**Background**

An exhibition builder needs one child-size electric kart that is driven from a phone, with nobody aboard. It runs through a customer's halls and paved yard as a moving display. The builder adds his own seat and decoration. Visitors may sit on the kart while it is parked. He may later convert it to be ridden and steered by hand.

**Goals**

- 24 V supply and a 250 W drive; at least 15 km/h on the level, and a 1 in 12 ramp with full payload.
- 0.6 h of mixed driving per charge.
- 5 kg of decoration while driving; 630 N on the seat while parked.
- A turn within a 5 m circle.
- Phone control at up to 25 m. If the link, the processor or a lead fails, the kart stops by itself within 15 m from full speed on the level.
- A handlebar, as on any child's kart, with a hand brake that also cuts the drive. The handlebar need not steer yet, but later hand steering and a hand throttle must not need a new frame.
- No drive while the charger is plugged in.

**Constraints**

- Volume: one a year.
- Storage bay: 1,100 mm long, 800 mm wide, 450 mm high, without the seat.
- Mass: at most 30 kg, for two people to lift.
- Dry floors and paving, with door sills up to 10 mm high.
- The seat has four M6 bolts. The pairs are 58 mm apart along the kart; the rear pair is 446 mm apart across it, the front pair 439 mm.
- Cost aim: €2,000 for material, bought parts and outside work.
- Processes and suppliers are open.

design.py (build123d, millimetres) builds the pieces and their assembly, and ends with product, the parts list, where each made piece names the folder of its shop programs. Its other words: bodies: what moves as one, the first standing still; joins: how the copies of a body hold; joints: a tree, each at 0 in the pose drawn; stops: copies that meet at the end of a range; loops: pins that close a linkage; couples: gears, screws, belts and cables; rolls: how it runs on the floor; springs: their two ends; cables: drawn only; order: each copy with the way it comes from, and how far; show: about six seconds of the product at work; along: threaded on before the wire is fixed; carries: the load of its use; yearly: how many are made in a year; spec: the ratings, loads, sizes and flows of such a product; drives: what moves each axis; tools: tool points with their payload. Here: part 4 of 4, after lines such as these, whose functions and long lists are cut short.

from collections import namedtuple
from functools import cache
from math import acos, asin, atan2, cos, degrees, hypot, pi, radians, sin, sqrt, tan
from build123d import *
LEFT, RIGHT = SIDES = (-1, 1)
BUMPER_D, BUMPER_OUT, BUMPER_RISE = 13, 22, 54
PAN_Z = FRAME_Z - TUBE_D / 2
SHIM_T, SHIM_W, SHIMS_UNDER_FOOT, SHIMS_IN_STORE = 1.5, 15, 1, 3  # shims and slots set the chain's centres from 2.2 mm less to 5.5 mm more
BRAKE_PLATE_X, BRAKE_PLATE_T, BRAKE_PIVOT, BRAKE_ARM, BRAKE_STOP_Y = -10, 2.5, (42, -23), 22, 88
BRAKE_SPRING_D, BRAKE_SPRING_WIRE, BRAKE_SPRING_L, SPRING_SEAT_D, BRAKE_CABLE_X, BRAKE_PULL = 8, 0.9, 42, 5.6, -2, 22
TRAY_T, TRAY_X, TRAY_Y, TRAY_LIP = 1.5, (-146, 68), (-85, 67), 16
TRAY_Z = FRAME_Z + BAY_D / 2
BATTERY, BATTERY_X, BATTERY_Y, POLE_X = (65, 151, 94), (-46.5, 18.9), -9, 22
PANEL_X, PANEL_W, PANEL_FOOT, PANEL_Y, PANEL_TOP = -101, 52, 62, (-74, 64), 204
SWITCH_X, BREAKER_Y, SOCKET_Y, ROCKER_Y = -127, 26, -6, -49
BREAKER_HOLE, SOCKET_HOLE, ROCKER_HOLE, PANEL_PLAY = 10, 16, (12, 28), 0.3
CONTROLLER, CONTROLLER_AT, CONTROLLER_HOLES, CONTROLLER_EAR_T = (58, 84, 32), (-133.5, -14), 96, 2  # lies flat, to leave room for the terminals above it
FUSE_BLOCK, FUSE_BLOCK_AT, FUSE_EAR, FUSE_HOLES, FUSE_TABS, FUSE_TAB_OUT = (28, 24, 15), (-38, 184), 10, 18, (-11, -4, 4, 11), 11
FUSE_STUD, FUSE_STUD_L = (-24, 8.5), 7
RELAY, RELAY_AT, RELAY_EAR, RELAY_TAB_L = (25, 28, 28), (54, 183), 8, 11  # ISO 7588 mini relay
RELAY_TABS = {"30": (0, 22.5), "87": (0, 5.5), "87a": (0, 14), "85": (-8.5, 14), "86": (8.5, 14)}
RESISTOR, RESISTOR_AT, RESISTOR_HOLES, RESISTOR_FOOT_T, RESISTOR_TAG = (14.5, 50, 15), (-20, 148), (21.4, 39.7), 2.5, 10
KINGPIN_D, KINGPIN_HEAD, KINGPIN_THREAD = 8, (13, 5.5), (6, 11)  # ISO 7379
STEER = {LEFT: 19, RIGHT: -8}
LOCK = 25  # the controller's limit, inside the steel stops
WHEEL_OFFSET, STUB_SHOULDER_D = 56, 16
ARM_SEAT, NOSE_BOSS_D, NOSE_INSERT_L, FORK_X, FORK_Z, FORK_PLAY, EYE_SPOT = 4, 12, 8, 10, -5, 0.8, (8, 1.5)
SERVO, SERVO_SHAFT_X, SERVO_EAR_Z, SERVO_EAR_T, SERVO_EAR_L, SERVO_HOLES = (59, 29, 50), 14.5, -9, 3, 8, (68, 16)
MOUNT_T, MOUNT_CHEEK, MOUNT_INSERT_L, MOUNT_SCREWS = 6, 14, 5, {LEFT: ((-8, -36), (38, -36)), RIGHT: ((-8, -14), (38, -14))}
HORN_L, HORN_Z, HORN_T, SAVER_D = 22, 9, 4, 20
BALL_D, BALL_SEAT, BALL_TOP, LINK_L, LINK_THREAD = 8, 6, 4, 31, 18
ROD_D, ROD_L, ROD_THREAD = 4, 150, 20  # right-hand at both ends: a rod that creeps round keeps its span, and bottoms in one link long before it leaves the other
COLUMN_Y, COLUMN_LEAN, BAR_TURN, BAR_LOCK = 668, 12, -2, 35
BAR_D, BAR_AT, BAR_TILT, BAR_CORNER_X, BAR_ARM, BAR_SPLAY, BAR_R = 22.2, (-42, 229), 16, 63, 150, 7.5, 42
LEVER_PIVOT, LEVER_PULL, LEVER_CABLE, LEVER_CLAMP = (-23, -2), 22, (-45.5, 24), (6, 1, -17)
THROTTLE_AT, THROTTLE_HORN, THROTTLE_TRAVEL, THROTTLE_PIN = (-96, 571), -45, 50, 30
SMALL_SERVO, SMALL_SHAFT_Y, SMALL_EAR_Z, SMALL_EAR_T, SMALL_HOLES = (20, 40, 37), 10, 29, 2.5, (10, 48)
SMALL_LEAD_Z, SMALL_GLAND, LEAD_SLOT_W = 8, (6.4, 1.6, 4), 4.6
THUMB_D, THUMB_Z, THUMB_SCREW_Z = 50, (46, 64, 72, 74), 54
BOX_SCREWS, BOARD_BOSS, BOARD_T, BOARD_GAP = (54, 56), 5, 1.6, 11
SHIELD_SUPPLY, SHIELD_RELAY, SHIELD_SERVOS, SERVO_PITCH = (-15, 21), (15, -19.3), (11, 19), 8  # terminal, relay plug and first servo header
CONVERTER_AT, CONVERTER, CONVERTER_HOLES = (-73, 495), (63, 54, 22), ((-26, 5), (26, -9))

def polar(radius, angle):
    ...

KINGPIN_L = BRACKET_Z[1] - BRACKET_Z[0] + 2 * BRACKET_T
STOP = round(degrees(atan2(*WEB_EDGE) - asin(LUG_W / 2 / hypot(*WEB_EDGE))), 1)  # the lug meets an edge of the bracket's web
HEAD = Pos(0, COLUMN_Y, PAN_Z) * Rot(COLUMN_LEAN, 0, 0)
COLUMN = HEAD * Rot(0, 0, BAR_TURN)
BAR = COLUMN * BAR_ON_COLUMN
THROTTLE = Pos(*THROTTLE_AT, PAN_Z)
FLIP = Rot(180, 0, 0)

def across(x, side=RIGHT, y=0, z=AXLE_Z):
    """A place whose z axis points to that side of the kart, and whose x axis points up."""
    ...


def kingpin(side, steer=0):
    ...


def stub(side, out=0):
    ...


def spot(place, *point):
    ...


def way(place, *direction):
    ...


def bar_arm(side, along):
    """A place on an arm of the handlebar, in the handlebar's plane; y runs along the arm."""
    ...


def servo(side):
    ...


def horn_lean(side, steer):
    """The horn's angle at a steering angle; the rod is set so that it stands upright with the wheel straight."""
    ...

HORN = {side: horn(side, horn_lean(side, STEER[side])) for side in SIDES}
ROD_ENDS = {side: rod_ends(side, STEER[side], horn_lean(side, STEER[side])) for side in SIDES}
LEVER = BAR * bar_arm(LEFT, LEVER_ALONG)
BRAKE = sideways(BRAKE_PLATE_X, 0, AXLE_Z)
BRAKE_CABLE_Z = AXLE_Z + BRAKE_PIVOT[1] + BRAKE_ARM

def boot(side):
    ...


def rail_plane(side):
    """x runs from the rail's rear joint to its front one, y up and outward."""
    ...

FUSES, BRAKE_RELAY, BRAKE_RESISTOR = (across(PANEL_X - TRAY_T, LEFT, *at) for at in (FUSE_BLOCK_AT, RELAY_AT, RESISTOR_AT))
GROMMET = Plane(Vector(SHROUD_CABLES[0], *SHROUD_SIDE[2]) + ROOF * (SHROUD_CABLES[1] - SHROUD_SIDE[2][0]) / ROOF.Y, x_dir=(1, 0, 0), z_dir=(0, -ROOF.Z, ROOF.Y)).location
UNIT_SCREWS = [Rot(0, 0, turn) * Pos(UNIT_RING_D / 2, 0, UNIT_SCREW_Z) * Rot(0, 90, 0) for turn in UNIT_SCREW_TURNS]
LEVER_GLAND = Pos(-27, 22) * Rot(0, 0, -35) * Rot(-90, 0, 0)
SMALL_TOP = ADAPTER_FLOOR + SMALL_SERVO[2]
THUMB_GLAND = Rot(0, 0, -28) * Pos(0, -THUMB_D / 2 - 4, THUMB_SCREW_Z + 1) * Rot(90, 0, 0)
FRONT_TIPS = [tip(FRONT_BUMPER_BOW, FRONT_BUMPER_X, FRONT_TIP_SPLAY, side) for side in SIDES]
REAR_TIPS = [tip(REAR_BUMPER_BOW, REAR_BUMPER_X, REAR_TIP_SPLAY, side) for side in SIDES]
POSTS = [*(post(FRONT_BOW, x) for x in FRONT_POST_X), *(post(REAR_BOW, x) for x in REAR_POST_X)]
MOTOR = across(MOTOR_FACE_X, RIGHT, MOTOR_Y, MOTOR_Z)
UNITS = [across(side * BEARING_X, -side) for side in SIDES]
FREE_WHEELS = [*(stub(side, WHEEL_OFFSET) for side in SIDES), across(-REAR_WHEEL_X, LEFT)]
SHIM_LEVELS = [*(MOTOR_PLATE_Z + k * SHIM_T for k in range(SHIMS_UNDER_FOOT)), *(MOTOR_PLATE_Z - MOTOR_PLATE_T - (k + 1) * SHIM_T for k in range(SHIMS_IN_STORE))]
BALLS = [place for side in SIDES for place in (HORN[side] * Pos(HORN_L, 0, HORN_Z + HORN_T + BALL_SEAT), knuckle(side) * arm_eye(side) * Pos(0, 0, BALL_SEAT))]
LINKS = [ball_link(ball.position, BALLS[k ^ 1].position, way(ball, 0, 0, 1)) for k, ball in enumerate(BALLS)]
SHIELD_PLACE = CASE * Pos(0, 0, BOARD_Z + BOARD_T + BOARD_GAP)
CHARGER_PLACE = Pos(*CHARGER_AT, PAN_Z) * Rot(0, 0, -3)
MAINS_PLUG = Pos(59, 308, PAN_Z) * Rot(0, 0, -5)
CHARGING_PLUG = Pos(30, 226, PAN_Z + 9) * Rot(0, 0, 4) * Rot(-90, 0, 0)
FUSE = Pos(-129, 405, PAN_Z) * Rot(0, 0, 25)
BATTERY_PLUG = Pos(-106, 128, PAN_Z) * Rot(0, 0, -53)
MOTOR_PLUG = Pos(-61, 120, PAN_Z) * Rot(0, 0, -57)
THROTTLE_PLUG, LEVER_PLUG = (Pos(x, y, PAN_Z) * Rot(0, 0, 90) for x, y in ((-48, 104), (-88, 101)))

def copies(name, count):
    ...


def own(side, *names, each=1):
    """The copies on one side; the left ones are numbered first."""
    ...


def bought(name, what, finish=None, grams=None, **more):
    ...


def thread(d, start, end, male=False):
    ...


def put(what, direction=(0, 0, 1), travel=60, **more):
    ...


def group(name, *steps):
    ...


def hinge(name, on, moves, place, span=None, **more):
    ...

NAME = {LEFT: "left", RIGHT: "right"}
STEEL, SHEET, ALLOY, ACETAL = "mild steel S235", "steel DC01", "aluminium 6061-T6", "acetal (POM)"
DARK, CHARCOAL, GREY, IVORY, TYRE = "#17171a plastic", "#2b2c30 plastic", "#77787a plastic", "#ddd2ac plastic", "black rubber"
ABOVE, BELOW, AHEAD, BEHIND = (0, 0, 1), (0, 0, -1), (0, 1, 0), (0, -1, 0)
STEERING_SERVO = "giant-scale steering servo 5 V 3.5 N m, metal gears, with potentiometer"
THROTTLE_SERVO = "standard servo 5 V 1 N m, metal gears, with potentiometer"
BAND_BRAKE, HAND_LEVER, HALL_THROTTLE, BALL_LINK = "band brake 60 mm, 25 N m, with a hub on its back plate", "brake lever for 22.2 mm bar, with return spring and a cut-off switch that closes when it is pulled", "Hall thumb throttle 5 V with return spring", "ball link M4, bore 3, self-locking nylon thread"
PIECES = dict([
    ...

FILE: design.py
    bought("Arm nut", "ISO7040 M5"),
    bought("Kingpin", f"shoulder screw ISO 7379 {KINGPIN_D} x {KINGPIN_L:g}, M6", "steel", material="alloy steel 42CrMo4",
           threads=[thread(KINGPIN_THREAD[0], (0, 0, -KINGPIN_L), (0, 0, -KINGPIN_L - KINGPIN_THREAD[1]), True)]),
    *(bought(name, "ISO7040 M6") for name in ("Kingpin nut", "Bearing nut", "Brake nut")),
    *(bought(name, "TAPPING 2.9x13") for name in ("Beam cover screw", "Servo screw", "Lever screw")),
    bought("Arm bolt", "ISO4762 M5x16", "blackened steel"),
    bought("Arm washer", "ISO7089 M5", "blackened steel"),
    bought("Arm insert", f"INSERT M4x{NOSE_INSERT_L}"),
    bought("Arm screw, thread lock", "ISO10642 M4x12"),
    bought("Mount insert", f"INSERT M4x{MOUNT_INSERT_L}"),
    bought("Mount screw, thread lock", "ISO7380 M4x6"),
    bought("Steering servo", STEERING_SERVO, CHARCOAL, 110),
    bought("Steering servo output", STEERING_SERVO, "brass", 8, threads=[thread(3, (0, 0, HORN_Z + 1), (0, 0, HORN_Z - 7))]),
    bought("Steering horn", "splined aluminium servo-saver horn 22 mm, gives way at 3.5 N m", "#1a1a1c paint", 9, material=ALLOY, threads=[thread(3, (HORN_L, 0, HORN_Z + HORN_T), (HORN_L, 0, HORN_Z))]),
    bought("Horn screw, thread lock", "ISO7380 M3x8"),
    bought("Link ball", BALL_LINK, "steel", 2),
    bought("Ball link", BALL_LINK, DARK, 3, threads=[thread(ROD_D, (LINK_L, 0, 0), (LINK_L - LINK_THREAD, 0, 0))]),
    bought("Inner ball screw, thread lock", "ISO7380 M3x14"),
    bought("Outer ball screw", "ISO7380 M3x20"),
    bought("Ball washer", "ISO7089 M3"),
    *(bought(name, "ISO10511 M3") for name in ("Ball nut", "Resistor nut")),
    bought("Stem screw, thread lock", "ISO4762 M6x16", "blackened steel"),
    bought("Lever perch", HAND_LEVER, CHARCOAL, 70, threads=[thread(6, (*LEVER_CABLE, 0), (LEVER_CABLE[0], 14, 0)), thread(5, (-1, *LEVER_CLAMP[1:]), (-LEVER_CLAMP[0], *LEVER_CLAMP[1:]))]),
    bought("Perch screw", "ISO4762 M5x12", "blackened steel"),
    bought("Brake lever", HAND_LEVER, CHARCOAL, 35),
    bought("Cable adjuster", "brake cable adjuster M6", "aluminium", 3, threads=[thread(6, (0, 0, 0), (0, 0, -9), True)]),
    bought("Shroud screw", "TAPPING 4.2x13", "blackened steel"),
    bought("Throttle servo", THROTTLE_SERVO, CHARCOAL, 52),
    bought("Throttle servo output", THROTTLE_SERVO, "brass", 3, threads=[thread(3, (0, 0, SMALL_TOP + 6), (0, 0, SMALL_TOP - 2))]),
    bought("Adapter screw", "TAPPING 2.9x22"),
    bought("Thumb throttle", HALL_THROTTLE, DARK, 40, threads=[thread(4, (THUMB_D / 2, 0, THUMB_SCREW_Z), (BAR_D / 2, 0, THUMB_SCREW_Z))]),
    bought("Throttle set screw", "ISO4026 M4x12"),
    bought("Thumb lever", HALL_THROTTLE, DARK, 10, material="ABS"),
    bought("Shaft extension", "shaft extension, 25-tooth spline at both ends", "aluminium", 6, material=ALLOY),

    bought("Throttle horn", "slotted aluminium servo horn 58 mm, 25-tooth spline", "aluminium", 9, material=ALLOY),
    bought("Throttle horn screw, thread lock", "ISO4762 M3x40"),
    bought("Box screw", "TAPPING 2.9x9.5"),
    bought("Board insert", "INSERT M3x4"),
    bought("Wi-Fi board", "Uno-format microcontroller board with Wi-Fi, 5 V 1 W", "#16506e plastic", 25),
    bought("Board spacer", "nylon spacer 5 x 3.2 x 11", "white plastic", material="PA6"),
    bought("Board screw", "ISO7380 M3x18"),
    bought("Converter", "potted step-down converter 12-30 V to 5 V 15 A, with heat sink", "#6e6c68 paint", 110),
    bought("Foot screw", "ISO7380 M4x12"),
    bought("Foot nut", "ISO10511 M4"),
    bought("Speed controller", "brushed motor speed controller 24 V 30 A, with a brake input that cuts the drive when closed to minus", "aluminium", 210),
    bought("Brake relay", "changeover relay 24 V, 40 A make and 30 A break, with coil diode", DARK, 35),
    bought("Brake resistor", "aluminium-clad wirewound resistor 1 ohm 50 W", "brass", 30),
    bought("Resistor screw", "ISO7380 M3x10"),
    bought("Fuse block", "two-way mini blade fuse block 32 V, with 3 A and 5 A fuse and a minus stud", DARK, 24),
    bought("Power switch", "snap-in rocker switch 24 V 30 A", "#b3241c plastic", 10),
    bought("Charging socket", "charging socket GX16, 3 pins", "chrome", 14, threads=[thread(SOCKET_HOLE, (0, 0, 0), (0, 0, -12), True)]),
    bought("Socket nut", "panel nut M16x1", "chrome", 3, threads=[thread(SOCKET_HOLE, (0, 0, 0), (0, 0, 2.5))]),
    bought("Breaker", "push-to-reset thermal breaker (resettable fuse) 15 A", DARK, 16, threads=[thread(BREAKER_HOLE, (0, 0, -TRAY_T), (0, 0, 8 - TRAY_T), True)]),
    bought("Breaker nut", "panel nut M10", DARK, 1, threads=[thread(BREAKER_HOLE, (0, 0, 0), (0, 0, 2.5))]),
    bought("Battery", "sealed lead-acid battery 12 V 7 Ah", DARK, 2200),
    bought("Cover screw, nylon patch lock", "ISO7380 M5x8", "blackened steel"),
    bought("Fuse holder", "inline blade fuse holder with 7.5 A fuse", DARK, 12),
    bought("Battery plug", "keyed two-pole plug and socket 6.3 mm, 30 A", IVORY, 8),
    bought("Motor plug", "keyed two-pole plug and socket 6.3 mm, 30 A, upright", IVORY, 5),
    bought("Throttle plug", "keyed six-pole plug and socket 2.8 mm", IVORY, 3),
    bought("Lever plug", "keyed two-pole plug and socket 2.8 mm", IVORY, 1),
    bought("Charger", "lead-acid charger 24 V 1.5 A, double insulated", CHARCOAL, 230),
    bought("Mains plug", "moulded mains plug NEMA 1-15", DARK, 15),
    bought("Charging plug", "charging plug GX16, 3 pins, the third bridged to minus", "chrome", 16),
])

FREE_INNER, FREE_OUTER = (copies(f"Wheel bearing {part} ring", 6)[4:] for part in ("inner", "outer"))
BODIES = {
    "frame": [],
    "rear axle": ["Rear axle-1", "Axle sprocket-1", "Brake drum-1", *copies("Key", 2), "Wheel key-1", "Rear hub-1", "Rear tyre-2", *copies("Bearing set screw, thread lock", 4), *FREE_INNER, "Bearing spacer-3",
                  *(copy for side in SIDES for copy in own(side, "Hub set screw, thread lock", "Axle bearing inner ring", "Axle sleeve", "Wheel washer", "Wheel nut"))],
    "free wheel": ["Free hub-1", "Rear tyre-1", *FREE_OUTER],
    "armature": ["Motor armature-1", "Motor sprocket-1", "Sprocket nut-1"],
    "brake arm": ["Brake arm-1"],
    "column": ["Column shaft-1", "Column crank-1", "Stem-1", "Yoke-1", "Handlebar-1", "Throttle stub-1", *copies("Bar plug", 2), "Stem cap-1", "Stem screw, thread lock-1", "Lever perch-1", "Perch screw-1", "Cable adjuster-1"],
    "brake lever": ["Brake lever-1"],
    "throttle": ["Throttle servo output-1", "Thumb lever-1", "Shaft extension-1", "Throttle horn-1", "Throttle horn screw, thread lock-1", "Lever screw-1"],
}
JOINS = [
    *([tube, other, "weld"] for tube in copies("Side tube", 2) for other in ("Front tube-1", "Rear tube-1", "Cross tube-1", "Front beam-1", "Floor pan-1", "Nose pan-1")),
    *([piece, other, "weld"] for piece in ("Left bay tube-1", "Right bay tube-1", "Motor plate-1") for other in ("Cross tube-1", "Rear tube-1")),
    *(["Spine-1", other, "weld"] for other in ("Cross tube-1", "Front tube-1", "Front beam-1", "Head tube-1", "Floor pan-1")),
    *(["Battery tray-1", other, "weld"] for other in ("Left bay tube-1", "Right bay tube-1", "Brake tab-1", "Switch bracket-1")),
    *([boss, "Cross tube-1", "weld"] for boss in copies("Cover boss", 3)), ["Cover boss-4", "Rear tube-1", "weld"],
    ["Column gusset-1", "Spine-1", "weld"], ["Column gusset-1", "Head tube-1", "weld"], ["Brake tab-1", "Cross tube-1", "weld"], ["Nose pan-1", "Front tube-1", "weld"],
    *([pan, "Front beam-1", "weld"] for pan in ("Floor pan-1", "Nose pan-1")),
    *([f"Bumper post-{k + 1}", f"{end} {part}-1", "weld"] for k, end in enumerate(["Front"] * 2 + ["Rear"] * 3) for part in ("tube", "bumper")),
    *([f"{end} bumper tip-{k}", f"{end} bumper-1", "weld"] for end in ("Front", "Rear") for k in (1, 2)),
    *([plug, tube, "press"] for plug, tube in zip(copies("Bumper plug", 4), copies("Front bumper tip", 2) + copies("Rear bumper tip", 2))),
    *([plug, "Handlebar-1", "press"] for plug in copies("Bar plug", 2)),
    *([bush, "Head tube-1", "press"] for bush in copies("Column bush", 2)),
    *([insert, "Electronics box-1", "press"] for insert in copies("Board insert", 3)),  # inserts are knurled, and melted in with a hot tip
    *([bearing, "Free hub-1", "press"] for bearing in FREE_OUTER), ["Rear tyre-1", "Free hub-1", "overmould"], ["Rear tyre-2", "Rear hub-1", "overmould"], ["Brake bush-1", "Band brake-1", "press"],
    ["Column crank-1", "Column shaft-1", "weld"], ["Stem-1", "Yoke-1", "weld"], ["Yoke-1", "Handlebar-1", "weld"], ["Throttle stub-1", "Handlebar-1", "weld"],
    ["Lever perch-1", "Handlebar-1", "clamp"],
    ["Shaft extension-1", "Throttle servo output-1", "press"], ["Throttle horn-1", "Shaft extension-1", "press"],  # splines, held on by the horn screw
    ["Switch window-1", "Rear cover-1", "glue"], ["Battery pad-1", "Battery strap-1", "glue"], ["Power switch-1", "Switch bracket-1", "snap"],
    *([f"{loose}-1", "Floor pan-1", "rests"] for loose in ("Charger", "Mains plug", "Charging plug", "Fuse holder", "Battery plug", "Motor plug", "Throttle plug", "Lever plug")),  # the charger is lifted off before a drive
]
JOINTS = [
    hinge("drive", "frame", "rear axle", across(0, LEFT)),
    hinge("free wheel", "rear axle", "free wheel", FREE_WHEELS[2]),
    hinge("motor", "frame", "armature", MOTOR * FLIP),
    hinge("throttle", "frame", "throttle", THROTTLE * FLIP, (0, THROTTLE_TRAVEL)),
    hinge("handlebar", "frame", "column", HEAD, (-BAR_LOCK - BAR_TURN, BAR_LOCK - BAR_TURN), holds_by="hand"),
    hinge("brake lever", "column", "brake lever", LEVER * Pos(*LEVER_PIVOT), (0, LEVER_PULL), holds_by="hand"),
    hinge("brake", "frame", "brake arm", BRAKE * Pos(*BRAKE_PIVOT) * FLIP, (0, BRAKE_PULL)),
]
STOPS = [{"joint": "handlebar", "at": lock - BAR_TURN, "between": ["Column crank-1", "Front beam-1"]} for lock in (-BAR_LOCK, BAR_LOCK)]
LOOPS, DRIVES, SIDE_STEPS = [], [], []
SERVO_RANGE = {side: sorted(round(horn_lean(side, lock) - horn_lean(side, STEER[side]), 1) for lock in (-LOCK, LOCK)) for side in SIDES}
for side, name in NAME.items():
    title, out, k = name.title(), way(stub(side), 0, 0, 1), 2 * (side == RIGHT)
    (inner_ball, outer_ball), links, inner_rings, outer_rings = (own(side, piece, each=2) for piece in ("Link ball", "Ball link", "Wheel bearing inner ring", "Wheel bearing outer ring"))
    washer_, nut = f"Wheel washer-{3 + (side == RIGHT)}", f"Wheel nut-{3 + (side == RIGHT)}"
    BODIES[f"{name} knuckle"] = [*own(side, "Knuckle barrel", "Stub axle", "Knuckle lug", "Bearing spacer", "Arm washer", "Arm bolt", "Arm nut", "Arm insert", "Arm screw, thread lock", "Outer ball screw", "Ball washer", "Ball nut"),
                                 *own(side, "Kingpin bush", each=2), *inner_rings, washer_, nut, f"{title} steering arm-1", outer_ball]
    BODIES[f"{name} wheel"] = [*own(side, "Front hub", "Front tyre"), *outer_rings]
    BODIES[f"{name} horn"] = [*own(side, "Steering servo output", "Steering horn", "Horn screw, thread lock", "Inner ball screw, thread lock"), inner_ball]
    BODIES[f"{name} rod"] = [*own(side, "Push rod"), *links]
    JOINS += [
        *([*own(side, "Side tube"), other, "weld"] for other in (f"{title} side rail-1", f"{title} rail strut-1", *own(side, "Axle hanger", "Cover tab"))),
        [f"{title} side rail-1", f"{title} rail strut-1", "weld"], ["Front beam-1", *own(side, "Kingpin bracket"), "weld"],
        *([*own(side, "Side tube"), boss, "weld"] for boss in own(side, "Seat boss", each=2)),
        [*own(side, "Knuckle barrel", "Stub axle"), "weld"], [*own(side, "Knuckle barrel", "Knuckle lug"), "weld"],
        *([bush, *own(side, "Knuckle barrel"), "press"] for bush in own(side, "Kingpin bush", each=2)),
        *([bearing, *own(side, "Front hub"), "press"] for bearing in outer_rings),
        [*own(side, "Axle sleeve"), "Rear axle-1", "press"], [*own(side, "Front tyre", "Front hub"), "overmould"],
        [*own(side, "Arm insert"), f"{title} steering arm-1", "press"], *([insert, f"{title} servo mount-1", "press"] for insert in own(side, "Mount insert", each=2)),
        [*own(side, "Side edging"), "Floor pan-1", "glue"], [*own(side, "Nose edging"), "Nose pan-1", "glue"],
        [*own(side, "Steering horn", "Steering servo output"), "press"],  # a spline, held on by the horn screw
    ]
    JOINTS += [
        hinge(f"{name} servo", "frame", f"{name} horn", HORN[side], SERVO_RANGE[side]),
        hinge(f"{name} kingpin", "frame", f"{name} knuckle", kingpin(side), (-STOP - STEER[side], STOP - STEER[side])),
        hinge(f"{name} wheel", f"{name} knuckle", f"{name} wheel", stub(side, WHEEL_OFFSET)),
        {"name": f"{name} link", "type": "ball", "on": f"{name} horn", "moves": f"{name} rod", "at": list(ROD_ENDS[side][0]), "axis": list(way(BALLS[k], 0, 0, 1)), "range": {"tilt": [-15, 15], "lean": [-15, 15], "turn": [-100, 100]}},
    ]
    STOPS += [{"joint": f"{name} kingpin", "at": stop - STEER[side], "between": own(side, "Knuckle lug", "Kingpin bracket")} for stop in (-STOP, STOP)]
    LOOPS.append({"between": [f"{name} rod", f"{name} knuckle"], "at": list(ROD_ENDS[side][1]), "axis": list(ABOVE), "type": "ball"})
    DRIVES.append({"joint": f"{name} servo", "by": own(side, "Steering servo", "Steering servo output"), "rated": 1.2, "peak": 3.5, "speed": 260})  # a hobby servo bears a third of its stall torque for long
    shaft, rod, split_line = way(HORN[side], 0, 0, 1), way(LINKS[k], 1, 0, 0), way(boot(side), 0, 0, 1)
    SIDE_STEPS += [
        group(f"{name} knuckle", *own(side, "Knuckle barrel"), put(own(side, "Stub axle"), out), put(own(side, "Knuckle lug")),
              *(put(bush, direction) for bush, direction in zip(own(side, "Kingpin bush", each=2), (BELOW, ABOVE)))),
        put(f"@{name} knuckle", (side, 0, 0)), put(own(side, "Kingpin"), ABOVE, 70), *(put(own(side, piece), BELOW, 20) for piece in ("Kingpin washer", "Kingpin nut")),
        put(own(side, "Upper beam cover"), split_line), put(own(side, "Lower beam cover"), -split_line, 30), put(own(side, "Beam cover screw", each=2), -split_line, 25),
        group(f"{name} arm", f"{title} steering arm-1", put(own(side, "Arm insert"), BELOW, 30)), put(f"@{name} arm"), put(own(side, "Arm screw, thread lock"), BELOW, 20),
        put(own(side, "Arm washer")), put(own(side, "Arm bolt")), put(own(side, "Arm nut"), BELOW, 20),
        # A tyre is not slid on, but moulded round its hub
        group(f"{name} front wheel", *own(side, "Front hub"), put(own(side, "Front tyre"), out, 80), put([inner_rings[0], outer_rings[0]], -out), put(own(side, "Bearing spacer"), out), put([inner_rings[1], outer_rings[1]], out)),
        put(f"@{name} front wheel", out, 80), put(washer_, out), put(nut, out),
        group(f"{name} servo", f"{title} servo mount-1", put(own(side, "Mount insert", each=2), BELOW, 15), put(own(side, "Steering servo", "Steering servo output")),
              put(own(side, "Servo screw", each=4), shaft, 20), put(own(side, "Steering horn"), shaft, 12), put(own(side, "Horn screw, thread lock"), shaft, 15)),
        put(f"@{name} servo"), put(own(side, "Mount screw, thread lock", each=2), BELOW, 20),
        group(f"{name} push rod", *own(side, "Push rod"), put([links[0], inner_ball], -rod, 25), put([links[1], outer_ball], rod, 25)),
        put(f"@{name} push rod", shaft, 20), put(own(side, "Inner ball screw, thread lock"), shaft, 20), put(own(side, "Outer ball screw")), *(put(own(side, piece), BELOW, 8) for piece in ("Ball washer", "Ball nut")),
    ]

COLUMN_UP, BAR_AHEAD = way(HEAD, 0, 0, 1), way(LEVER, 0, 1, 0)
FOOT_SCREWS, FOOT_NUTS = copies("Foot screw", 15), copies("Foot nut", 15)
ORDER = [
    {"put": ["Cross tube-1"]}, put(copies("Cover boss", 3)), put("Spine-1", AHEAD), put(["Left bay tube-1", "Right bay tube-1", "Motor plate-1", "Brake tab-1"], BEHIND), put("Front tube-1", AHEAD), put("Rear tube-1", BEHIND),
    *(put(own(side, "Side tube"), (side, 0, 0)) for side in SIDES), put(["Cover boss-4", *copies("Seat boss", 4)]),
    *(step for side, name in NAME.items() for step in (put(f"{name.title()} rail strut-1", rail_plane(side).y_dir), put(f"{name.title()} side rail-1", rail_plane(side).y_dir), put(own(side, "Cover tab")))),
    *(put(f"Bumper post-{k + 1}", way(place, 0, 0, 1)) for k, place in enumerate(POSTS)),
    put("Front bumper-1", (0, BUMPER_OUT, BUMPER_RISE)), put("Rear bumper-1", (0, -BUMPER_OUT, BUMPER_RISE)), put(copies("Front bumper tip", 2) + copies("Rear bumper tip", 2)),
    put(copies("Axle hanger", 2), BELOW, 30), put("Head tube-1", COLUMN_UP, 150), put("Column gusset-1"), put(["Floor pan-1", "Nose pan-1"], BELOW, 30), put("Front beam-1", BELOW, 30),
    *(put(own(side, "Kingpin bracket"), (side, 0, 0)) for side in SIDES), put("Battery tray-1"), put("Switch bracket-1"),
    *(put(f"Bumper plug-{k + 1}", way(place, 0, 0, 1), 15) for k, place in enumerate(FRONT_TIPS + REAR_TIPS)),
    put(copies("Side edging", 2) + copies("Nose edging", 2)),
    group("brake", "Brake bush-1", put(["Band brake-1", "Brake arm-1"], (1, 0, 0), 40)),
    group("rear axle", "Rear axle-1", put("Key-1"), put("Brake drum-1", (-1, 0, 0), 400), put("@brake", (1, 0, 0), 400), put("Key-2"), put("Axle sprocket-1", (1, 0, 0), 250),
          put(copies("Hub set screw, thread lock", 2)), *(put(own(side, "Axle bearing", "Axle bearing inner ring"), (side, 0, 0), 170) for side in SIDES)),
    put("@rear axle", BELOW, 80), put("Brake bolt-1", (1, 0, 0), 20), put("Brake washer-1", (-1, 0, 0), 15), put("Brake nut-1", (-1, 0, 0), 15), put("Brake spring-1", BELOW, 30),
    *(step for side in SIDES for step in (put(own(side, "Bearing bolt", each=2), (side, 0, 0), 25), put(own(side, "Bearing nut", each=2), (-side, 0, 0), 15), put(own(side, "Axle sleeve"), (side, 0, 0), 150))),
    *(put(f"Bearing set screw, thread lock-{k + 1}", way(place, 0, 0, 1), 8) for k, place in enumerate(unit * hole for unit in UNITS for hole in UNIT_SCREWS)),
    # The tyres are moulded round their hubs
    group("free wheel", "Free hub-1", put("Rear tyre-1", (-1, 0, 0), 80), put([FREE_INNER[0], FREE_OUTER[0]], (1, 0, 0)), put("Bearing spacer-3", (-1, 0, 0)), put([FREE_INNER[1], FREE_OUTER[1]], (-1, 0, 0))),
    group("driven wheel", "Rear hub-1", put("Rear tyre-2", (1, 0, 0), 80)), put("@free wheel", (-1, 0, 0), 80), put("Wheel key-1"), put("@driven wheel", (1, 0, 0), 80),
    *(put(own(side, piece), (side, 0, 0)) for side in SIDES for piece in ("Wheel washer", "Wheel nut")),
    put(["Fuse block-1", "Brake relay-1", "Brake resistor-1"], (-1, 0, 0), 70), put(FOOT_SCREWS[8:11] + copies("Resistor screw", 2), (-1, 0, 0)), put(FOOT_NUTS[8:11] + copies("Resistor nut", 2), (1, 0, 0), 15),
    put(["Power switch-1", "Charging socket-1"]), put("Socket nut-1", BELOW, 18), put("Breaker-1", BELOW, 20), put("Breaker nut-1"),
    {"put": ["Speed controller-1"], "path": [[-52, 0, 0], [0, 0, 120]]}, put(FOOT_SCREWS[13:], BELOW, 20), {"put": FOOT_NUTS[13:], "path": [[0, 0, 10], [-45, 0, 0], [0, 0, 110]]},
    put(copies("Battery", 2), ABOVE, 120), group("strap", "Battery strap-1", put("Battery pad-1", BELOW, 110)), put("@strap", ABOVE, 120), put(FOOT_SCREWS[11:13], ABOVE, 120), put(FOOT_NUTS[11:13], BELOW, 15),
    {"group": "motor", "steps": [{"put": ["Drive motor-1", "Motor armature-1"]}, put("Motor sprocket-1", (1, 0, 0), 30), put("Sprocket nut-1", (1, 0, 0), 30)]},
    put(copies("Motor shim", 2 * SHIMS_UNDER_FOOT)), put("@motor", ABOVE, 130),
    *({"put": [f"Motor shim-{2 * k + 1}", f"Motor shim-{2 * k + 2}"], "path": [[0, 0, -10], [0, -90, 0], [0, 0, -50]]} for k in range(SHIMS_UNDER_FOOT, len(SHIM_LEVELS))),
    *(put(copies(piece, 4), BELOW, 25) for piece in ("Motor washer", "Motor screw, thread lock")),
    {"put": ["Chain-1"], "in_place": "wound"},  # laid round both sprockets and closed by a master link
    put("Chain guard-1", BELOW, 40), put(copies("Guard screw, thread lock", 2), BELOW, 20),
    *SIDE_STEPS,
    put("Column bush-1", -COLUMN_UP, 30), put("Column bush-2", COLUMN_UP, 30), put("Cable tunnel-1"), put("Column shroud-1", ABOVE, 170), put("Grommet-1", way(GROMMET, 0, 0, 1), 15), put(copies("Shroud screw", 2)), put(["Shroud screw-3", "Shroud screw-4"], BELOW, 20),
    group("column", "Column shaft-1", put("Column crank-1", -COLUMN_UP, 20)), put("@column", -COLUMN_UP, 210),
    group("handlebar", "Yoke-1", put("Stem-1", way(COLUMN, 0, -1, 0)), put("Handlebar-1", way(BAR, 0, 0, 1)), put("Throttle stub-1", way(BAR, -1, 0, 0), 30),
          put(["Lever perch-1", "Brake lever-1"], BAR_AHEAD), put("Perch screw-1", way(LEVER, 1, 0, 0), 15), put("Cable adjuster-1", BAR_AHEAD), *(put(own(side, "Bar plug"), way(BAR * bar_arm(side, 0), 0, 1, 0), 20) for side in SIDES)),
    put("@handlebar", COLUMN_UP, 80), put("Stem cap-1", COLUMN_UP), put("Stem screw, thread lock-1", COLUMN_UP),
    put(["Throttle base-1", "Converter-1", "Box saddle-1"], ABOVE, 70), put(FOOT_SCREWS[:8]), put(FOOT_NUTS[:8], BELOW, 20),
    put(["Throttle servo-1", "Throttle servo output-1"]), put("Throttle post-1"), put(copies("Adapter screw", 4)), put(["Thumb throttle-1", "Thumb lever-1"]), put("Throttle set screw-1", (1, 0, 0), 15),
    *(put(f"{piece}-1") for piece in ("Shaft extension", "Throttle horn", "Throttle horn screw, thread lock", "Lever screw")),
    group("box", "Electronics box-1", put(copies("Board insert", 3))), put("@box"), put(copies("Box screw", 4)), put("Wi-Fi board-1"), put(copies("Board spacer", 3)), put("Servo shield-1"), put(copies("Board screw", 3)),
    put(["Fuse holder-1", "Battery plug-1", "Motor plug-1", "Throttle plug-1", "Lever plug-1"]),
    group("cover", "Rear cover-1", put("Switch window-1")), put("@cover", ABOVE, 140), put(copies("Cover screw, nylon patch lock", 4)),
    put(["Charger-1", "Mains plug-1", "Charging plug-1"]),
]


def cable(d, colours, *stations):
    """Cores that lie side by side, in a smooth run through points on the frame or (body, point) on a moving body."""
    bodies, points = zip(*((at[0], Vector(at[1])) if len(tuple(at)) == 2 else ("frame", Vector(at)) for at in stations))
    chords = [(b - a).normalized() for a, b in zip(points, points[1:])]
    headings = [chords[0], *((a + b).normalized() for a, b in zip(chords, chords[1:])), chords[-1]]
    rows = [Vector(1, 0, 0.01)]
    for heading in reversed(headings):
        rows.insert(0, (rows[0] - heading * rows[0].dot(heading)).normalized())
    return [{"d": d, "finish": colour, "through": [[body, list(point + row * d * (k - (len(colours) - 1) / 2)), list(heading)] for body, point, heading, row in zip(bodies, points, headings, rows)]}
            for k, colour in enumerate(colours)]


def beside(points, *shift):
    return [Vector(point) + shift for point in points]


def servo_plug(channel):
    """The last run of a servo lead, down onto its header."""
    x, y = SHIELD_SERVOS[0], SHIELD_SERVOS[1] - channel * SERVO_PITCH
    return [spot(SHIELD_PLACE, x, y, z) for z in (16, BOARD_T)]


def supply_terminal(pole):
    """Just inside the mouth of the shield's screw terminal."""
    return spot(SHIELD_PLACE, SHIELD_SUPPLY[0] - 3, SHIELD_SUPPLY[1] + pole * 2.54, BOARD_T + 3)


def under(terminal, receptacle=14):
    """A lead's straight run through its receptacle, up onto a tab that points down."""
    return [Vector(terminal) - (0, 0, receptacle), Vector(terminal)]


def controller_lead(x, z):
    """A lead's straight run into the front of the speed controller."""
    return [(x, CONTROLLER_AT[1] + CONTROLLER[1] / 2 + out, z) for out in (10, 0)]


RED, JET, YELLOW, WHITE, ORANGE, BROWN, BARE = ([finish] for finish in ("#b02230 plastic", "#131315 plastic", "#d8b020 plastic", "#e4e0d4 plastic", "#d8802a plastic", "#5a3422 plastic", "steel"))
POLE_Y, POLE_Z = BATTERY_Y + BATTERY[1] / 2 - 14, TRAY_Z + TRAY_T + BATTERY[2] + 4.5
(PLUS, LINK_MINUS), (LINK_PLUS, MINUS) = ([Vector(x + side * POLE_X, POLE_Y, POLE_Z) for side in SIDES] for x in BATTERY_X)
BREAKER_IN, BREAKER_OUT = ((SWITCH_X, BREAKER_Y + side * 7, PANEL_TOP - 31) for side in (1, -1))
ROCKER_IN, ROCKER_OUT = ((SWITCH_X, ROCKER_Y + side * 6, PANEL_TOP - 24) for side in (1, -1))
CONVERTER_FUSE_OUT, CONVERTER_FUSE_IN, CHARGE_FUSE_OUT, CHARGE_FUSE_IN = (spot(FUSES, x, 4 - FUSE_EAR, FUSE_TAB_OUT) for x in FUSE_TABS)
MINUS_STUD = spot(FUSES, -FUSE_BLOCK[0] / 2 - FUSE_STUD_L + 2, *FUSE_STUD)
RELAY_TAB = {name: spot(BRAKE_RELAY, 2 - RELAY_EAR - RELAY[0] - RELAY_TAB_L, y, z) for name, (y, z) in RELAY_TABS.items()}
RESISTOR_REAR, RESISTOR_FRONT = (spot(BRAKE_RESISTOR, 0, side * (RESISTOR[1] / 2 + RESISTOR_TAG - 1), RESISTOR[2] / 2) for side in SIDES)
SOCKET_MINUS, SOCKET_INHIBIT, SOCKET_PLUS = (Vector(SWITCH_X, SOCKET_Y, PANEL_TOP - 17) + polar(3.5, 120 * k) for k in range(3))
MOTOR_PLUS, MOTOR_MINUS = (spot(MOTOR_PLUG, side * 3, -17, 6) for side in SIDES)
CONVERTER_REAR = CONVERTER_AT[1] - CONVERTER[1] / 2 + 0.5
BRAKE_RUN = [("column", spot(LEVER, LEVER_CABLE[0] + x, LEVER_CABLE[1] + y, 0)) for x, y in ((0, 15), (5, 26), (16, 39))] + [
    ("column", (-83, 782, 388)), ("column", (-50, 812, 372)), (-20, 822, 357), (7, 819, 334), (25, 805, 308), (31, 782, 285), (30, 750, 260), (18, 714, 234), (11, 689, 202), (-3, 678, 168), (-17, 668, 122), (-16, 630, 102),
    (-12, 586, 99), (-12, 345, 99), (-8, 290, 99), (0, 246, 99), (0, 222, 91), (0, 196, 77), (0, 165, 65), (BRAKE_CABLE_X, 112, BRAKE_CABLE_Z), (BRAKE_CABLE_X, BRAKE_STOP_Y + 4, BRAKE_CABLE_Z)]
COLUMN_RUN = [(5, 689, 202), (-9, 680, 166), (-22, 672, 120), (-21, 630, 99), (-17, 586, 97), (-17, 345, 97)]
BAY_RUN = [(-19, 290, 92), (-21, 250, 83), (-23, 215, 81), (-27, 160, 81)]
HEARTBEAT_RUN = [*(spot(SHIELD_PLACE, *SHIELD_RELAY, z) for z in (BOARD_T, 12)), *(spot(SHIELD_PLACE, *at) for at in ((15, -26, 19), (13, -35, 14), (9.5, -37, 2), (8, -37, -12), (8, -37, -29))),
                 (2, 445, 106), (-11, 400, 105), (-11, 345, 104), *beside(BAY_RUN, 3, 0, 3), (-24, 130, 87), (-27, 110, 96), (-42, 88, 105), (-78, 81, 111), (-106, 74, 118)]
SUPPLY_RUN = [(-141, 469, 102), (-114, 488, 132), (-88, 503, 160), (-62, 516, 172), (-38, 518, 175), (-30, 518, 170), (-28, 518, 161), (-25, 518, 155)]
SPLICES = [(4.5, (-51, 330, 83), (-68, 370, 82)), (4.5, (-43, 321, 82), (-48, 370, 82)), (4.5, (-60, 386, 87), (-100, 373, 85)), (4.5, (-66, 392, 91), (-104, 378, 89)),
           (7, *beside(SUPPLY_RUN[:2], 0, -2, 0)), (4, *SUPPLY_RUN[3:5]), (4, *beside(SUPPLY_RUN[3:5], 0, -4, -1))]  # shrink sleeves

# Rails. 24 V: two 12 V 7 Ah batteries in series, 15 A breaker (a stall at 30 A trips it in some 20 s), rocker switch (the stop: it cuts every drive, and brakes), battery plug, speed controller; 14 A rated, 30 A peak, 2.5 mm2.
#   Every return goes to the fuse block's minus stud and from there to the controller's minus, so the battery plug breaks them all.
#   The charging socket (1.5 A) lies ahead of the switch, behind the breaker and the fuse block's 3 A fuse. Its third pin is on the controller's brake input: with the charger plugged in there is no drive.
#   5 V: the converter (15 A), fed from the rocker switch through the fuse block's 5 A fuse; then the 7.5 A inline fuse and the terminal of the servo shield, which has a 4 A fuse for each servo;
#   3.5 A for each stalled steering servo, 1.2 A for the throttle servo, 0.3 A for the logic; 1.5 mm2.
# Drive motor: through the motor plug and the sheathed pair. Its plus is on contact 30 of the brake relay: pulled in, 87 joins it to the controller; at rest, 87a joins it to the 1 ohm resistor and so to its own minus.
# Brake relay: its coil is fed from the 5 A fuse through the heartbeat relay of the servo shield, by the two-core lead. A brake command from the phone, a lost link, a hung processor, a broken coil lead or the rocker
#   drops it, whatever the throttle does: the motor brakes with 15 A and 53 N from 5 m/s, and the kart stops in 7 to 9 m.
# Steering servos and throttle servo, each with its potentiometer: the three keyed headers of the servo shield, one three-core lead each.
# Hall throttle: throttle input of the speed controller, by the lead that runs down the column and the throttle plug.
# Cut-off switch of the brake lever: the controller's brake input (closed to cut), by a two-core lead and the lever plug.
# Wi-Fi board: supply, I2C, heartbeat and brake line through the shield's stacking headers. The band brake is pulled by hand through its Bowden cable.
CABLES = [
    *cable(5, JET, *BRAKE_RUN),
    *cable(1.6, BARE, ("brake lever", spot(LEVER, LEVER_CABLE[0], 5.5, 0)), *BRAKE_RUN, ("brake arm", (BRAKE_CABLE_X, BRAKE_STOP_Y - BRAKE_SPRING_L, BRAKE_CABLE_Z))),
    *cable(1.8, JET * 2, ("column", (LEVER * LEVER_GLAND).position), *(("column", spot(LEVER, x, y, 0)) for x, y in ((-23, 27), (-11, 32))), ("column", (-60, 746, 360)), (-16, 767, 330), (12, 766, 305), (22, 753, 280),
           (13, 718, 238), *COLUMN_RUN, *BAY_RUN, (-29, 128, 85), (-40, 109, 95), (-56, 101, 95), (-69, 101, 85), spot(LEVER_PLUG, 0, -9, 3)),
    *cable(1.8, JET * 2, spot(LEVER_PLUG, 0, 9, 3), (-107, 101, 84), (-116, 99, 95), (-126, 86, 109), (-141, 68, 117), (-147, 50, 111), *controller_lead(-147, 108)),
    *cable(4, JET, (THROTTLE * THUMB_GLAND).position, (-112, 537, 131), (-110, 528, 126), (-100, 522, 117), (-82, 528, 103), (-66, 541, 86), (-50, 570, 81), (-43, 631, 84), (-42, 695, 97), (-38, 727, 132), (-25, 743, 185),
           (-12, 753, 232), (0, 750, 260), (14, 732, 263), (12, 714, 238), *beside(COLUMN_RUN, 2, 3, 4), *beside(BAY_RUN, -4, 0, 3), (-23, 134, 82), (-21, 119, 82), (-25, 108, 83), spot(THROTTLE_PLUG, 0, -11, 4.5)),
    *cable(4, JET, spot(THROTTLE_PLUG, 0, 11, 4.5), (-69, 103, 87), (-80, 97, 99), (-104, 84, 110), (-130, 70, 117), (-150, 52, 116), *controller_lead(-154, 115)),
    *cable(9, JET, (9, 698, 215), (14, 712, 240), (15, 719, 268)),  # spiral wrap
    *cable(6, JET, (15, 719, 268), (0, 723, 296), (-21, 725, 318), (-34, 728, 332)),  # its empty end
    *cable(1.4, JET, *beside(HEARTBEAT_RUN, 0.7, 0, 0), (-114, 67, 121), *under(RELAY_TAB["86"], 12)),
    *cable(1.4, JET, *beside(HEARTBEAT_RUN, -0.7, 0, 0), (-126, 68, 124), (-135, 52, 134), (-132, 28, 141), (-122, -4, 160), (-114, -26, 172), CONVERTER_FUSE_OUT),
    *cable(1.4, JET, *under(RELAY_TAB["85"], 10)[::-1], (-119, 41, 127), (-122, 35, 131), (-123, 22, 138), (-123, -30, 142), (-121, -54, 154), MINUS_STUD),
    *cable(3.2, RED, LINK_PLUS - (0, 9), LINK_PLUS - (-3, 21), LINK_PLUS - (-1, 33), (LINK_PLUS + LINK_MINUS) / 2 - (0, 41), LINK_MINUS - (1, 33), LINK_MINUS - (3, 21), LINK_MINUS - (0, 9)),
    *cable(3.2, RED, PLUS, (-76, 63, 194), (-92, 71, 189), (-112, 72, 185), (-132, 65, 181), (-144, 50, 174), (-148, 37, 161), (-145, 33, 151), (-137, 33, 148), (-130, 33, 151), *under(BREAKER_IN)),
    *cable(3.2, RED, *under(BREAKER_OUT)[::-1], (SWITCH_X, 16, 152), (SWITCH_X, 8, 149), (SWITCH_X, -32, 155), (SWITCH_X, -40, 159), *under(ROCKER_IN)),
    *cable(3.2, RED, *under(ROCKER_OUT)[::-1], (-130, -55, 158), (-138, -53, 154), (-148, -44, 150), (-153, -25, 146), (-154, 20, 140), (-152, 65, 120), (-147, 90, 104), (-138, 105, 91), spot(BATTERY_PLUG, -4, -21, 6)),
    *cable(3.2, JET, MINUS, (37, 65, 195), (21, 75, 185), (-20, 78, 160), (-90, 80, 130), (-120, 79, 117), (-135, 89, 105), (-132, 101, 92), spot(BATTERY_PLUG, 4, -21, 6)),
    *cable(3.2, JET + RED, spot(BATTERY_PLUG, 0, 21, 6), (-68, 149, 89), (-51, 138, 97), (-64, 119, 103), (-96, 102, 108), (-122, 86, 119), (-139, 62, 124), *controller_lead(-141, 124)),
    *cable(3.2, RED, *under(RELAY_TAB["87"], 12)[::-1], (-108, 50, 121), *controller_lead(-108, 118)),
    *cable(3.2, RED, MOTOR_PLUS, (-92, 103, 99), (-108, 86, 111), (-120, 68, 118), (-124, 58, 121), *under(RELAY_TAB["30"], 12)),
    *cable(3.2, JET, MOTOR_MINUS, (-89, 101, 97), (-110, 86, 108), (-126, 70, 116), (-131, 52, 116), *controller_lead(-131, 116)),
    *cable(2.8, RED, *under(RELAY_TAB["87a"], 12)[::-1], (-116, 50, 122), (-115, 42, 120), (-114, 36, 127), (-113, 35, 137), (-111, 30, 145), (-110, 22, 148), RESISTOR_FRONT),
    *cable(2.8, JET, RESISTOR_REAR, (-112, -63, 147), (-120, -68, 144), (-130, -65, 140), (-135, -49, 137), (-135, 20, 135), (-134, 42, 131), (-132, 62, 123), (-116, 86, 113), (-92, 103, 101), MOTOR_MINUS),
    *cable(6, JET, spot(MOTOR_PLUG, 0, 17, 6), (-33, 145, 91), (-22, 174, 99), (3, 188, 103), (35, 173, 102), (54, 134, 101), (68, 102, 105), (80, 80, 120), (84, 62, 135)),
    *cable(1.8, RED, SOCKET_PLUS, (-127, -16, 184), (-121, -24, 187), (-115, -31, 193), CHARGE_FUSE_IN),
    *cable(1.8, RED, CHARGE_FUSE_OUT, (-113, -30, 187), (-114, -14, 176), (-118, 0, 161), (-122, 10, 154), (-126, 17, 158), BREAKER_OUT),
    *cable(1.8, RED, ROCKER_OUT, (-126, -55, 166), (-124, -50, 160), (-122, -36, 162), (-119, -24, 168), (-116, -22, 176), (-114, -29, 180), CONVERTER_FUSE_IN),
    *cable(1.8, JET, SOCKET_MINUS, (-123, -8, 178), (-122, -18, 168), (-120, -38, 165), (-116, -54, 165), MINUS_STUD),
    *cable(1.4, YELLOW, SOCKET_INHIBIT, (-130, -2, 177), (-138, 8, 160), (-147, 32, 138), (-148, 45, 121), *controller_lead(-147, 112)),
    *cable(2.8, JET, MINUS_STUD, (-120, -68, 160), (-134, -64, 149), (-142, -44, 143), (-147, 10, 143), (-150, 37, 143), (-150, 46, 141), (-148, 50, 133), (-146, 46, 126), *controller_lead(-146, 124)),
    *cable(2.8, RED, CONVERTER_FUSE_OUT, (-114, -31, 170), (-126, -18, 169), (-147, -8, 168), (-162, 22, 140), (-163, 70, 112), (-166, 92, 102), (-178, 107, 88), (-192, 134, 81), (-192, 160, 81), (-185, 213, 80), (-153, 262, 80),
           (-81, 266, 80), (-35, 239, 80), (-64, 201, 80), (-101, 220, 80), (-128, 235, 81), (-147, 203, 83), (-113, 169, 83), (-49, 196, 83), (-30, 254, 87), (-67, 313, 87), (-132, 293, 90),
           (-169, 231, 90), (-129, 168, 87), (-66, 177, 87), (-29, 237, 91), (-33, 300, 88), (-51, 330, 83), (-68, 370, 82), (-70, 412, 81), (-66, CONVERTER_REAR, 86)),
    *cable(2.8, JET, MINUS_STUD, (-118, -70, 162), (-134, -69, 154), (-152, -50, 146), (-159, -10, 141), (-160, 28, 137), (-159, 70, 116), (-160, 92, 104), (-169, 112, 89), (-175, 136, 82), (-175, 160, 81), (-167, 219, 81), (-130, 274, 83),
           (-78, 297, 81), (-33, 252, 83), (-48, 177, 81), (-118, 154, 81), (-163, 199, 84), (-143, 260, 86), (-80, 272, 84), (-48, 241, 84), (-94, 205, 87), (-142, 240, 94), (-154, 299, 96),
           (-127, 324, 94), (-67, 295, 93), (-32, 242, 95), (-78, 194, 92), (-127, 219, 91), (-108, 263, 92), (-62, 270, 90), (-41, 292, 85), (-43, 321, 82), (-48, 370, 82), (-58, 410, 84),
           (-71, CONVERTER_REAR, 86)),
    *cable(2.8, YELLOW, (-79, CONVERTER_REAR, 89), (-62, 430, 91), (-51, 405, 90), (-60, 386, 87), (-100, 373, 85), (-114, 377, 84), spot(FUSE, 0, -20, 6)),
    *cable(2.8, RED, spot(FUSE, 0, 20, 6), (-147, 448, 90), *SUPPLY_RUN, supply_terminal(1)),
    *cable(2.8, JET, (-75, CONVERTER_REAR, 92), (-60, 432, 94), (-55, 408, 93), (-66, 392, 91), (-104, 378, 89), (-130, 382, 84), (-150, 425, 84), *beside(SUPPLY_RUN, 0, -4, -1), supply_terminal(-1)),
    *(sleeve for d, *ends in SPLICES for sleeve in cable(d, WHITE, *ends)),
    *cable(1.3, WHITE + RED + JET, spot(servo(LEFT), SERVO[0] - SERVO_SHAFT_X, 0, -42), (-134, 656, 98), (-133, 641, 94), (-112, 626, 90), (-66, 608, 100), (-46, 580, 128), (-48, 545, 164),
           (-36, 525, 175), (-10, 520, 179), (5, 517, 176), *servo_plug(0)),
    *cable(1.3, WHITE + RED + JET, spot(servo(RIGHT), -SERVO_SHAFT_X, 0, -42), (41, 686, 99), (41, 668, 101), (43, 630, 110), (53, 569, 140), (52, 536, 166), (38, 521, 175), (18, 512, 175), *servo_plug(1)),
    *cable(1.3, ORANGE + RED + BROWN, spot(THROTTLE, 0, SMALL_SHAFT_Y + SMALL_GLAND[1], SMALL_LEAD_Z), (-96, 594, 87), (-86, 606, 94), (-60, 602, 108), (-42, 578, 134), (-43, 545, 162), (-35, 522, 174), (-10, 513, 180), (5, 502, 176),
           *servo_plug(2)),
    *cable(1.2, WHITE, (-25, 290, 90), (-26, 290, 97), (-19, 290, 101), (-8, 290, 103), (-3, 289, 100), (4, 287, 98)),  # cable ties
    *cable(1.2, WHITE, (-41, 147, 86), (-39, 145, 94), (-32, 141, 97), (-22, 132, 98), (-13, 120, 97)),
    *cable(4.5, JET, spot(MAINS_PLUG, 0, -42, 7), (47, 224, 82), (23, 144, 81), (37, 108, 81), (79, 109, 81), (106, 158, 81), (92, 225, 83), (77, 279, 92), (108, 303, 108), (176, 297, 119),
           (209, 262, 119), (209, 193, 112), (176, 150, 104), (123, 179, 85), (108, 244, 81), (132, 299, 82), (163, 332, 88), (188, 326, 94), spot(CHARGER_PLACE, 22, 72, 17)),
    *cable(3.5, JET, spot(CHARGING_PLUG, 0, 0, 0), (36, 181, 86), (58, 134, 81), (86, 122, 81), (99, 158, 86), (62, 232, 89), (36, 275, 81), (35, 325, 81), (54, 346, 81), (76, 320, 81), (82, 251, 88),
           (107, 167, 88), (138, 131, 84), (148, 150, 106), (134, 178, 116), (118, 208, 108), (92, 249, 98), (93, 303, 90), (114, 323, 86), (130, 300, 86), (112, 220, 88), (110, 172, 102),
           (130, 176, 120), (147, 216, 117), (162, 276, 117), (142, 315, 112), (112, 300, 100), (98, 237, 92), (112, 158, 86), (139, 131, 88), (161, 143, 94), spot(CHARGER_PLACE, 2, -72, 17)),
]

product = {
    "name": "Remote-controlled electric go-kart",
    "yearly": 1,
    "pieces": PIECES,
    "bodies": BODIES,
    "joins": JOINS,
    "joints": JOINTS,
    "stops": STOPS,
    "loops": LOOPS,
    "couples": [
        {"follows": "motor", "drive": "drive", "between": ["Motor sprocket-1", "Axle sprocket-1"], "belt": "Chain-1"},
        {"follows": "brake", "drive": "brake lever", "ratio": BRAKE_PULL / LEVER_PULL, "cable": True},
    ],
    "springs": [{"copy": "Brake spring-1", "from": ["frame", [BRAKE_CABLE_X, BRAKE_STOP_Y, BRAKE_CABLE_Z]], "to": ["brake arm", [BRAKE_CABLE_X, BRAKE_STOP_Y - BRAKE_SPRING_L, BRAKE_CABLE_Z]]}],
    "drives": [
        {"joint": "drive", "by": ["Drive motor-1", "Motor armature-1"], "rated": 2.8, "peak": 6, "speed": 5040},
        *DRIVES,
        {"joint": "throttle", "by": ["Throttle servo-1", "Throttle servo output-1"], "rated": 0.35, "peak": 1, "speed": 350},
    ],
    "rolls": {"along": list(AHEAD), "wheels": [["drive", "Rear tyre-1"], ["drive", "Rear tyre-2"], ["left wheel", "Front tyre-1"], ["right wheel", "Front tyre-2"]], "driven_by": "drive"},
    "tools": [{"on": "Floor pan-1", "at": [0, 250, PAN_Z], "payload_kg": 5}],
    "carries": [{"on": copies("Side tube", 2), "newtons": 630}],
    "cables": CABLES,
    "order": ORDER,
    "show": [
        {"move": {f"{name} servo": -horn_lean(side, STEER[side]) for side, name in NAME.items()}, "seconds": 0.8},
        {"move": {"throttle": 40, "drive": 360}, "seconds": 1.4},
        {"move": {**{f"{name} servo": SERVO_RANGE[side][0] + 3 for side, name in NAME.items()}, "drive": 720}, "seconds": 1.2, "steady": True},
        {"move": {**{f"{name} servo": SERVO_RANGE[side][1] - 3 for side, name in NAME.items()}, "drive": 1140}, "seconds": 1.4, "steady": True},
        {"move": {**{f"{name} servo": -horn_lean(side, STEER[side]) for side, name in NAME.items()}, "throttle": 0, "drive": 1340, "brake lever": LEVER_PULL - 2}, "seconds": 1.2},
    ],
    "spec": {"grams": 23300, "volts": 24, "watts": 250, "run_hours": 0.6, "use": "vehicle"},  # mass estimated, as the sum of frame, batteries, drive, wheels, covers and conversion
}
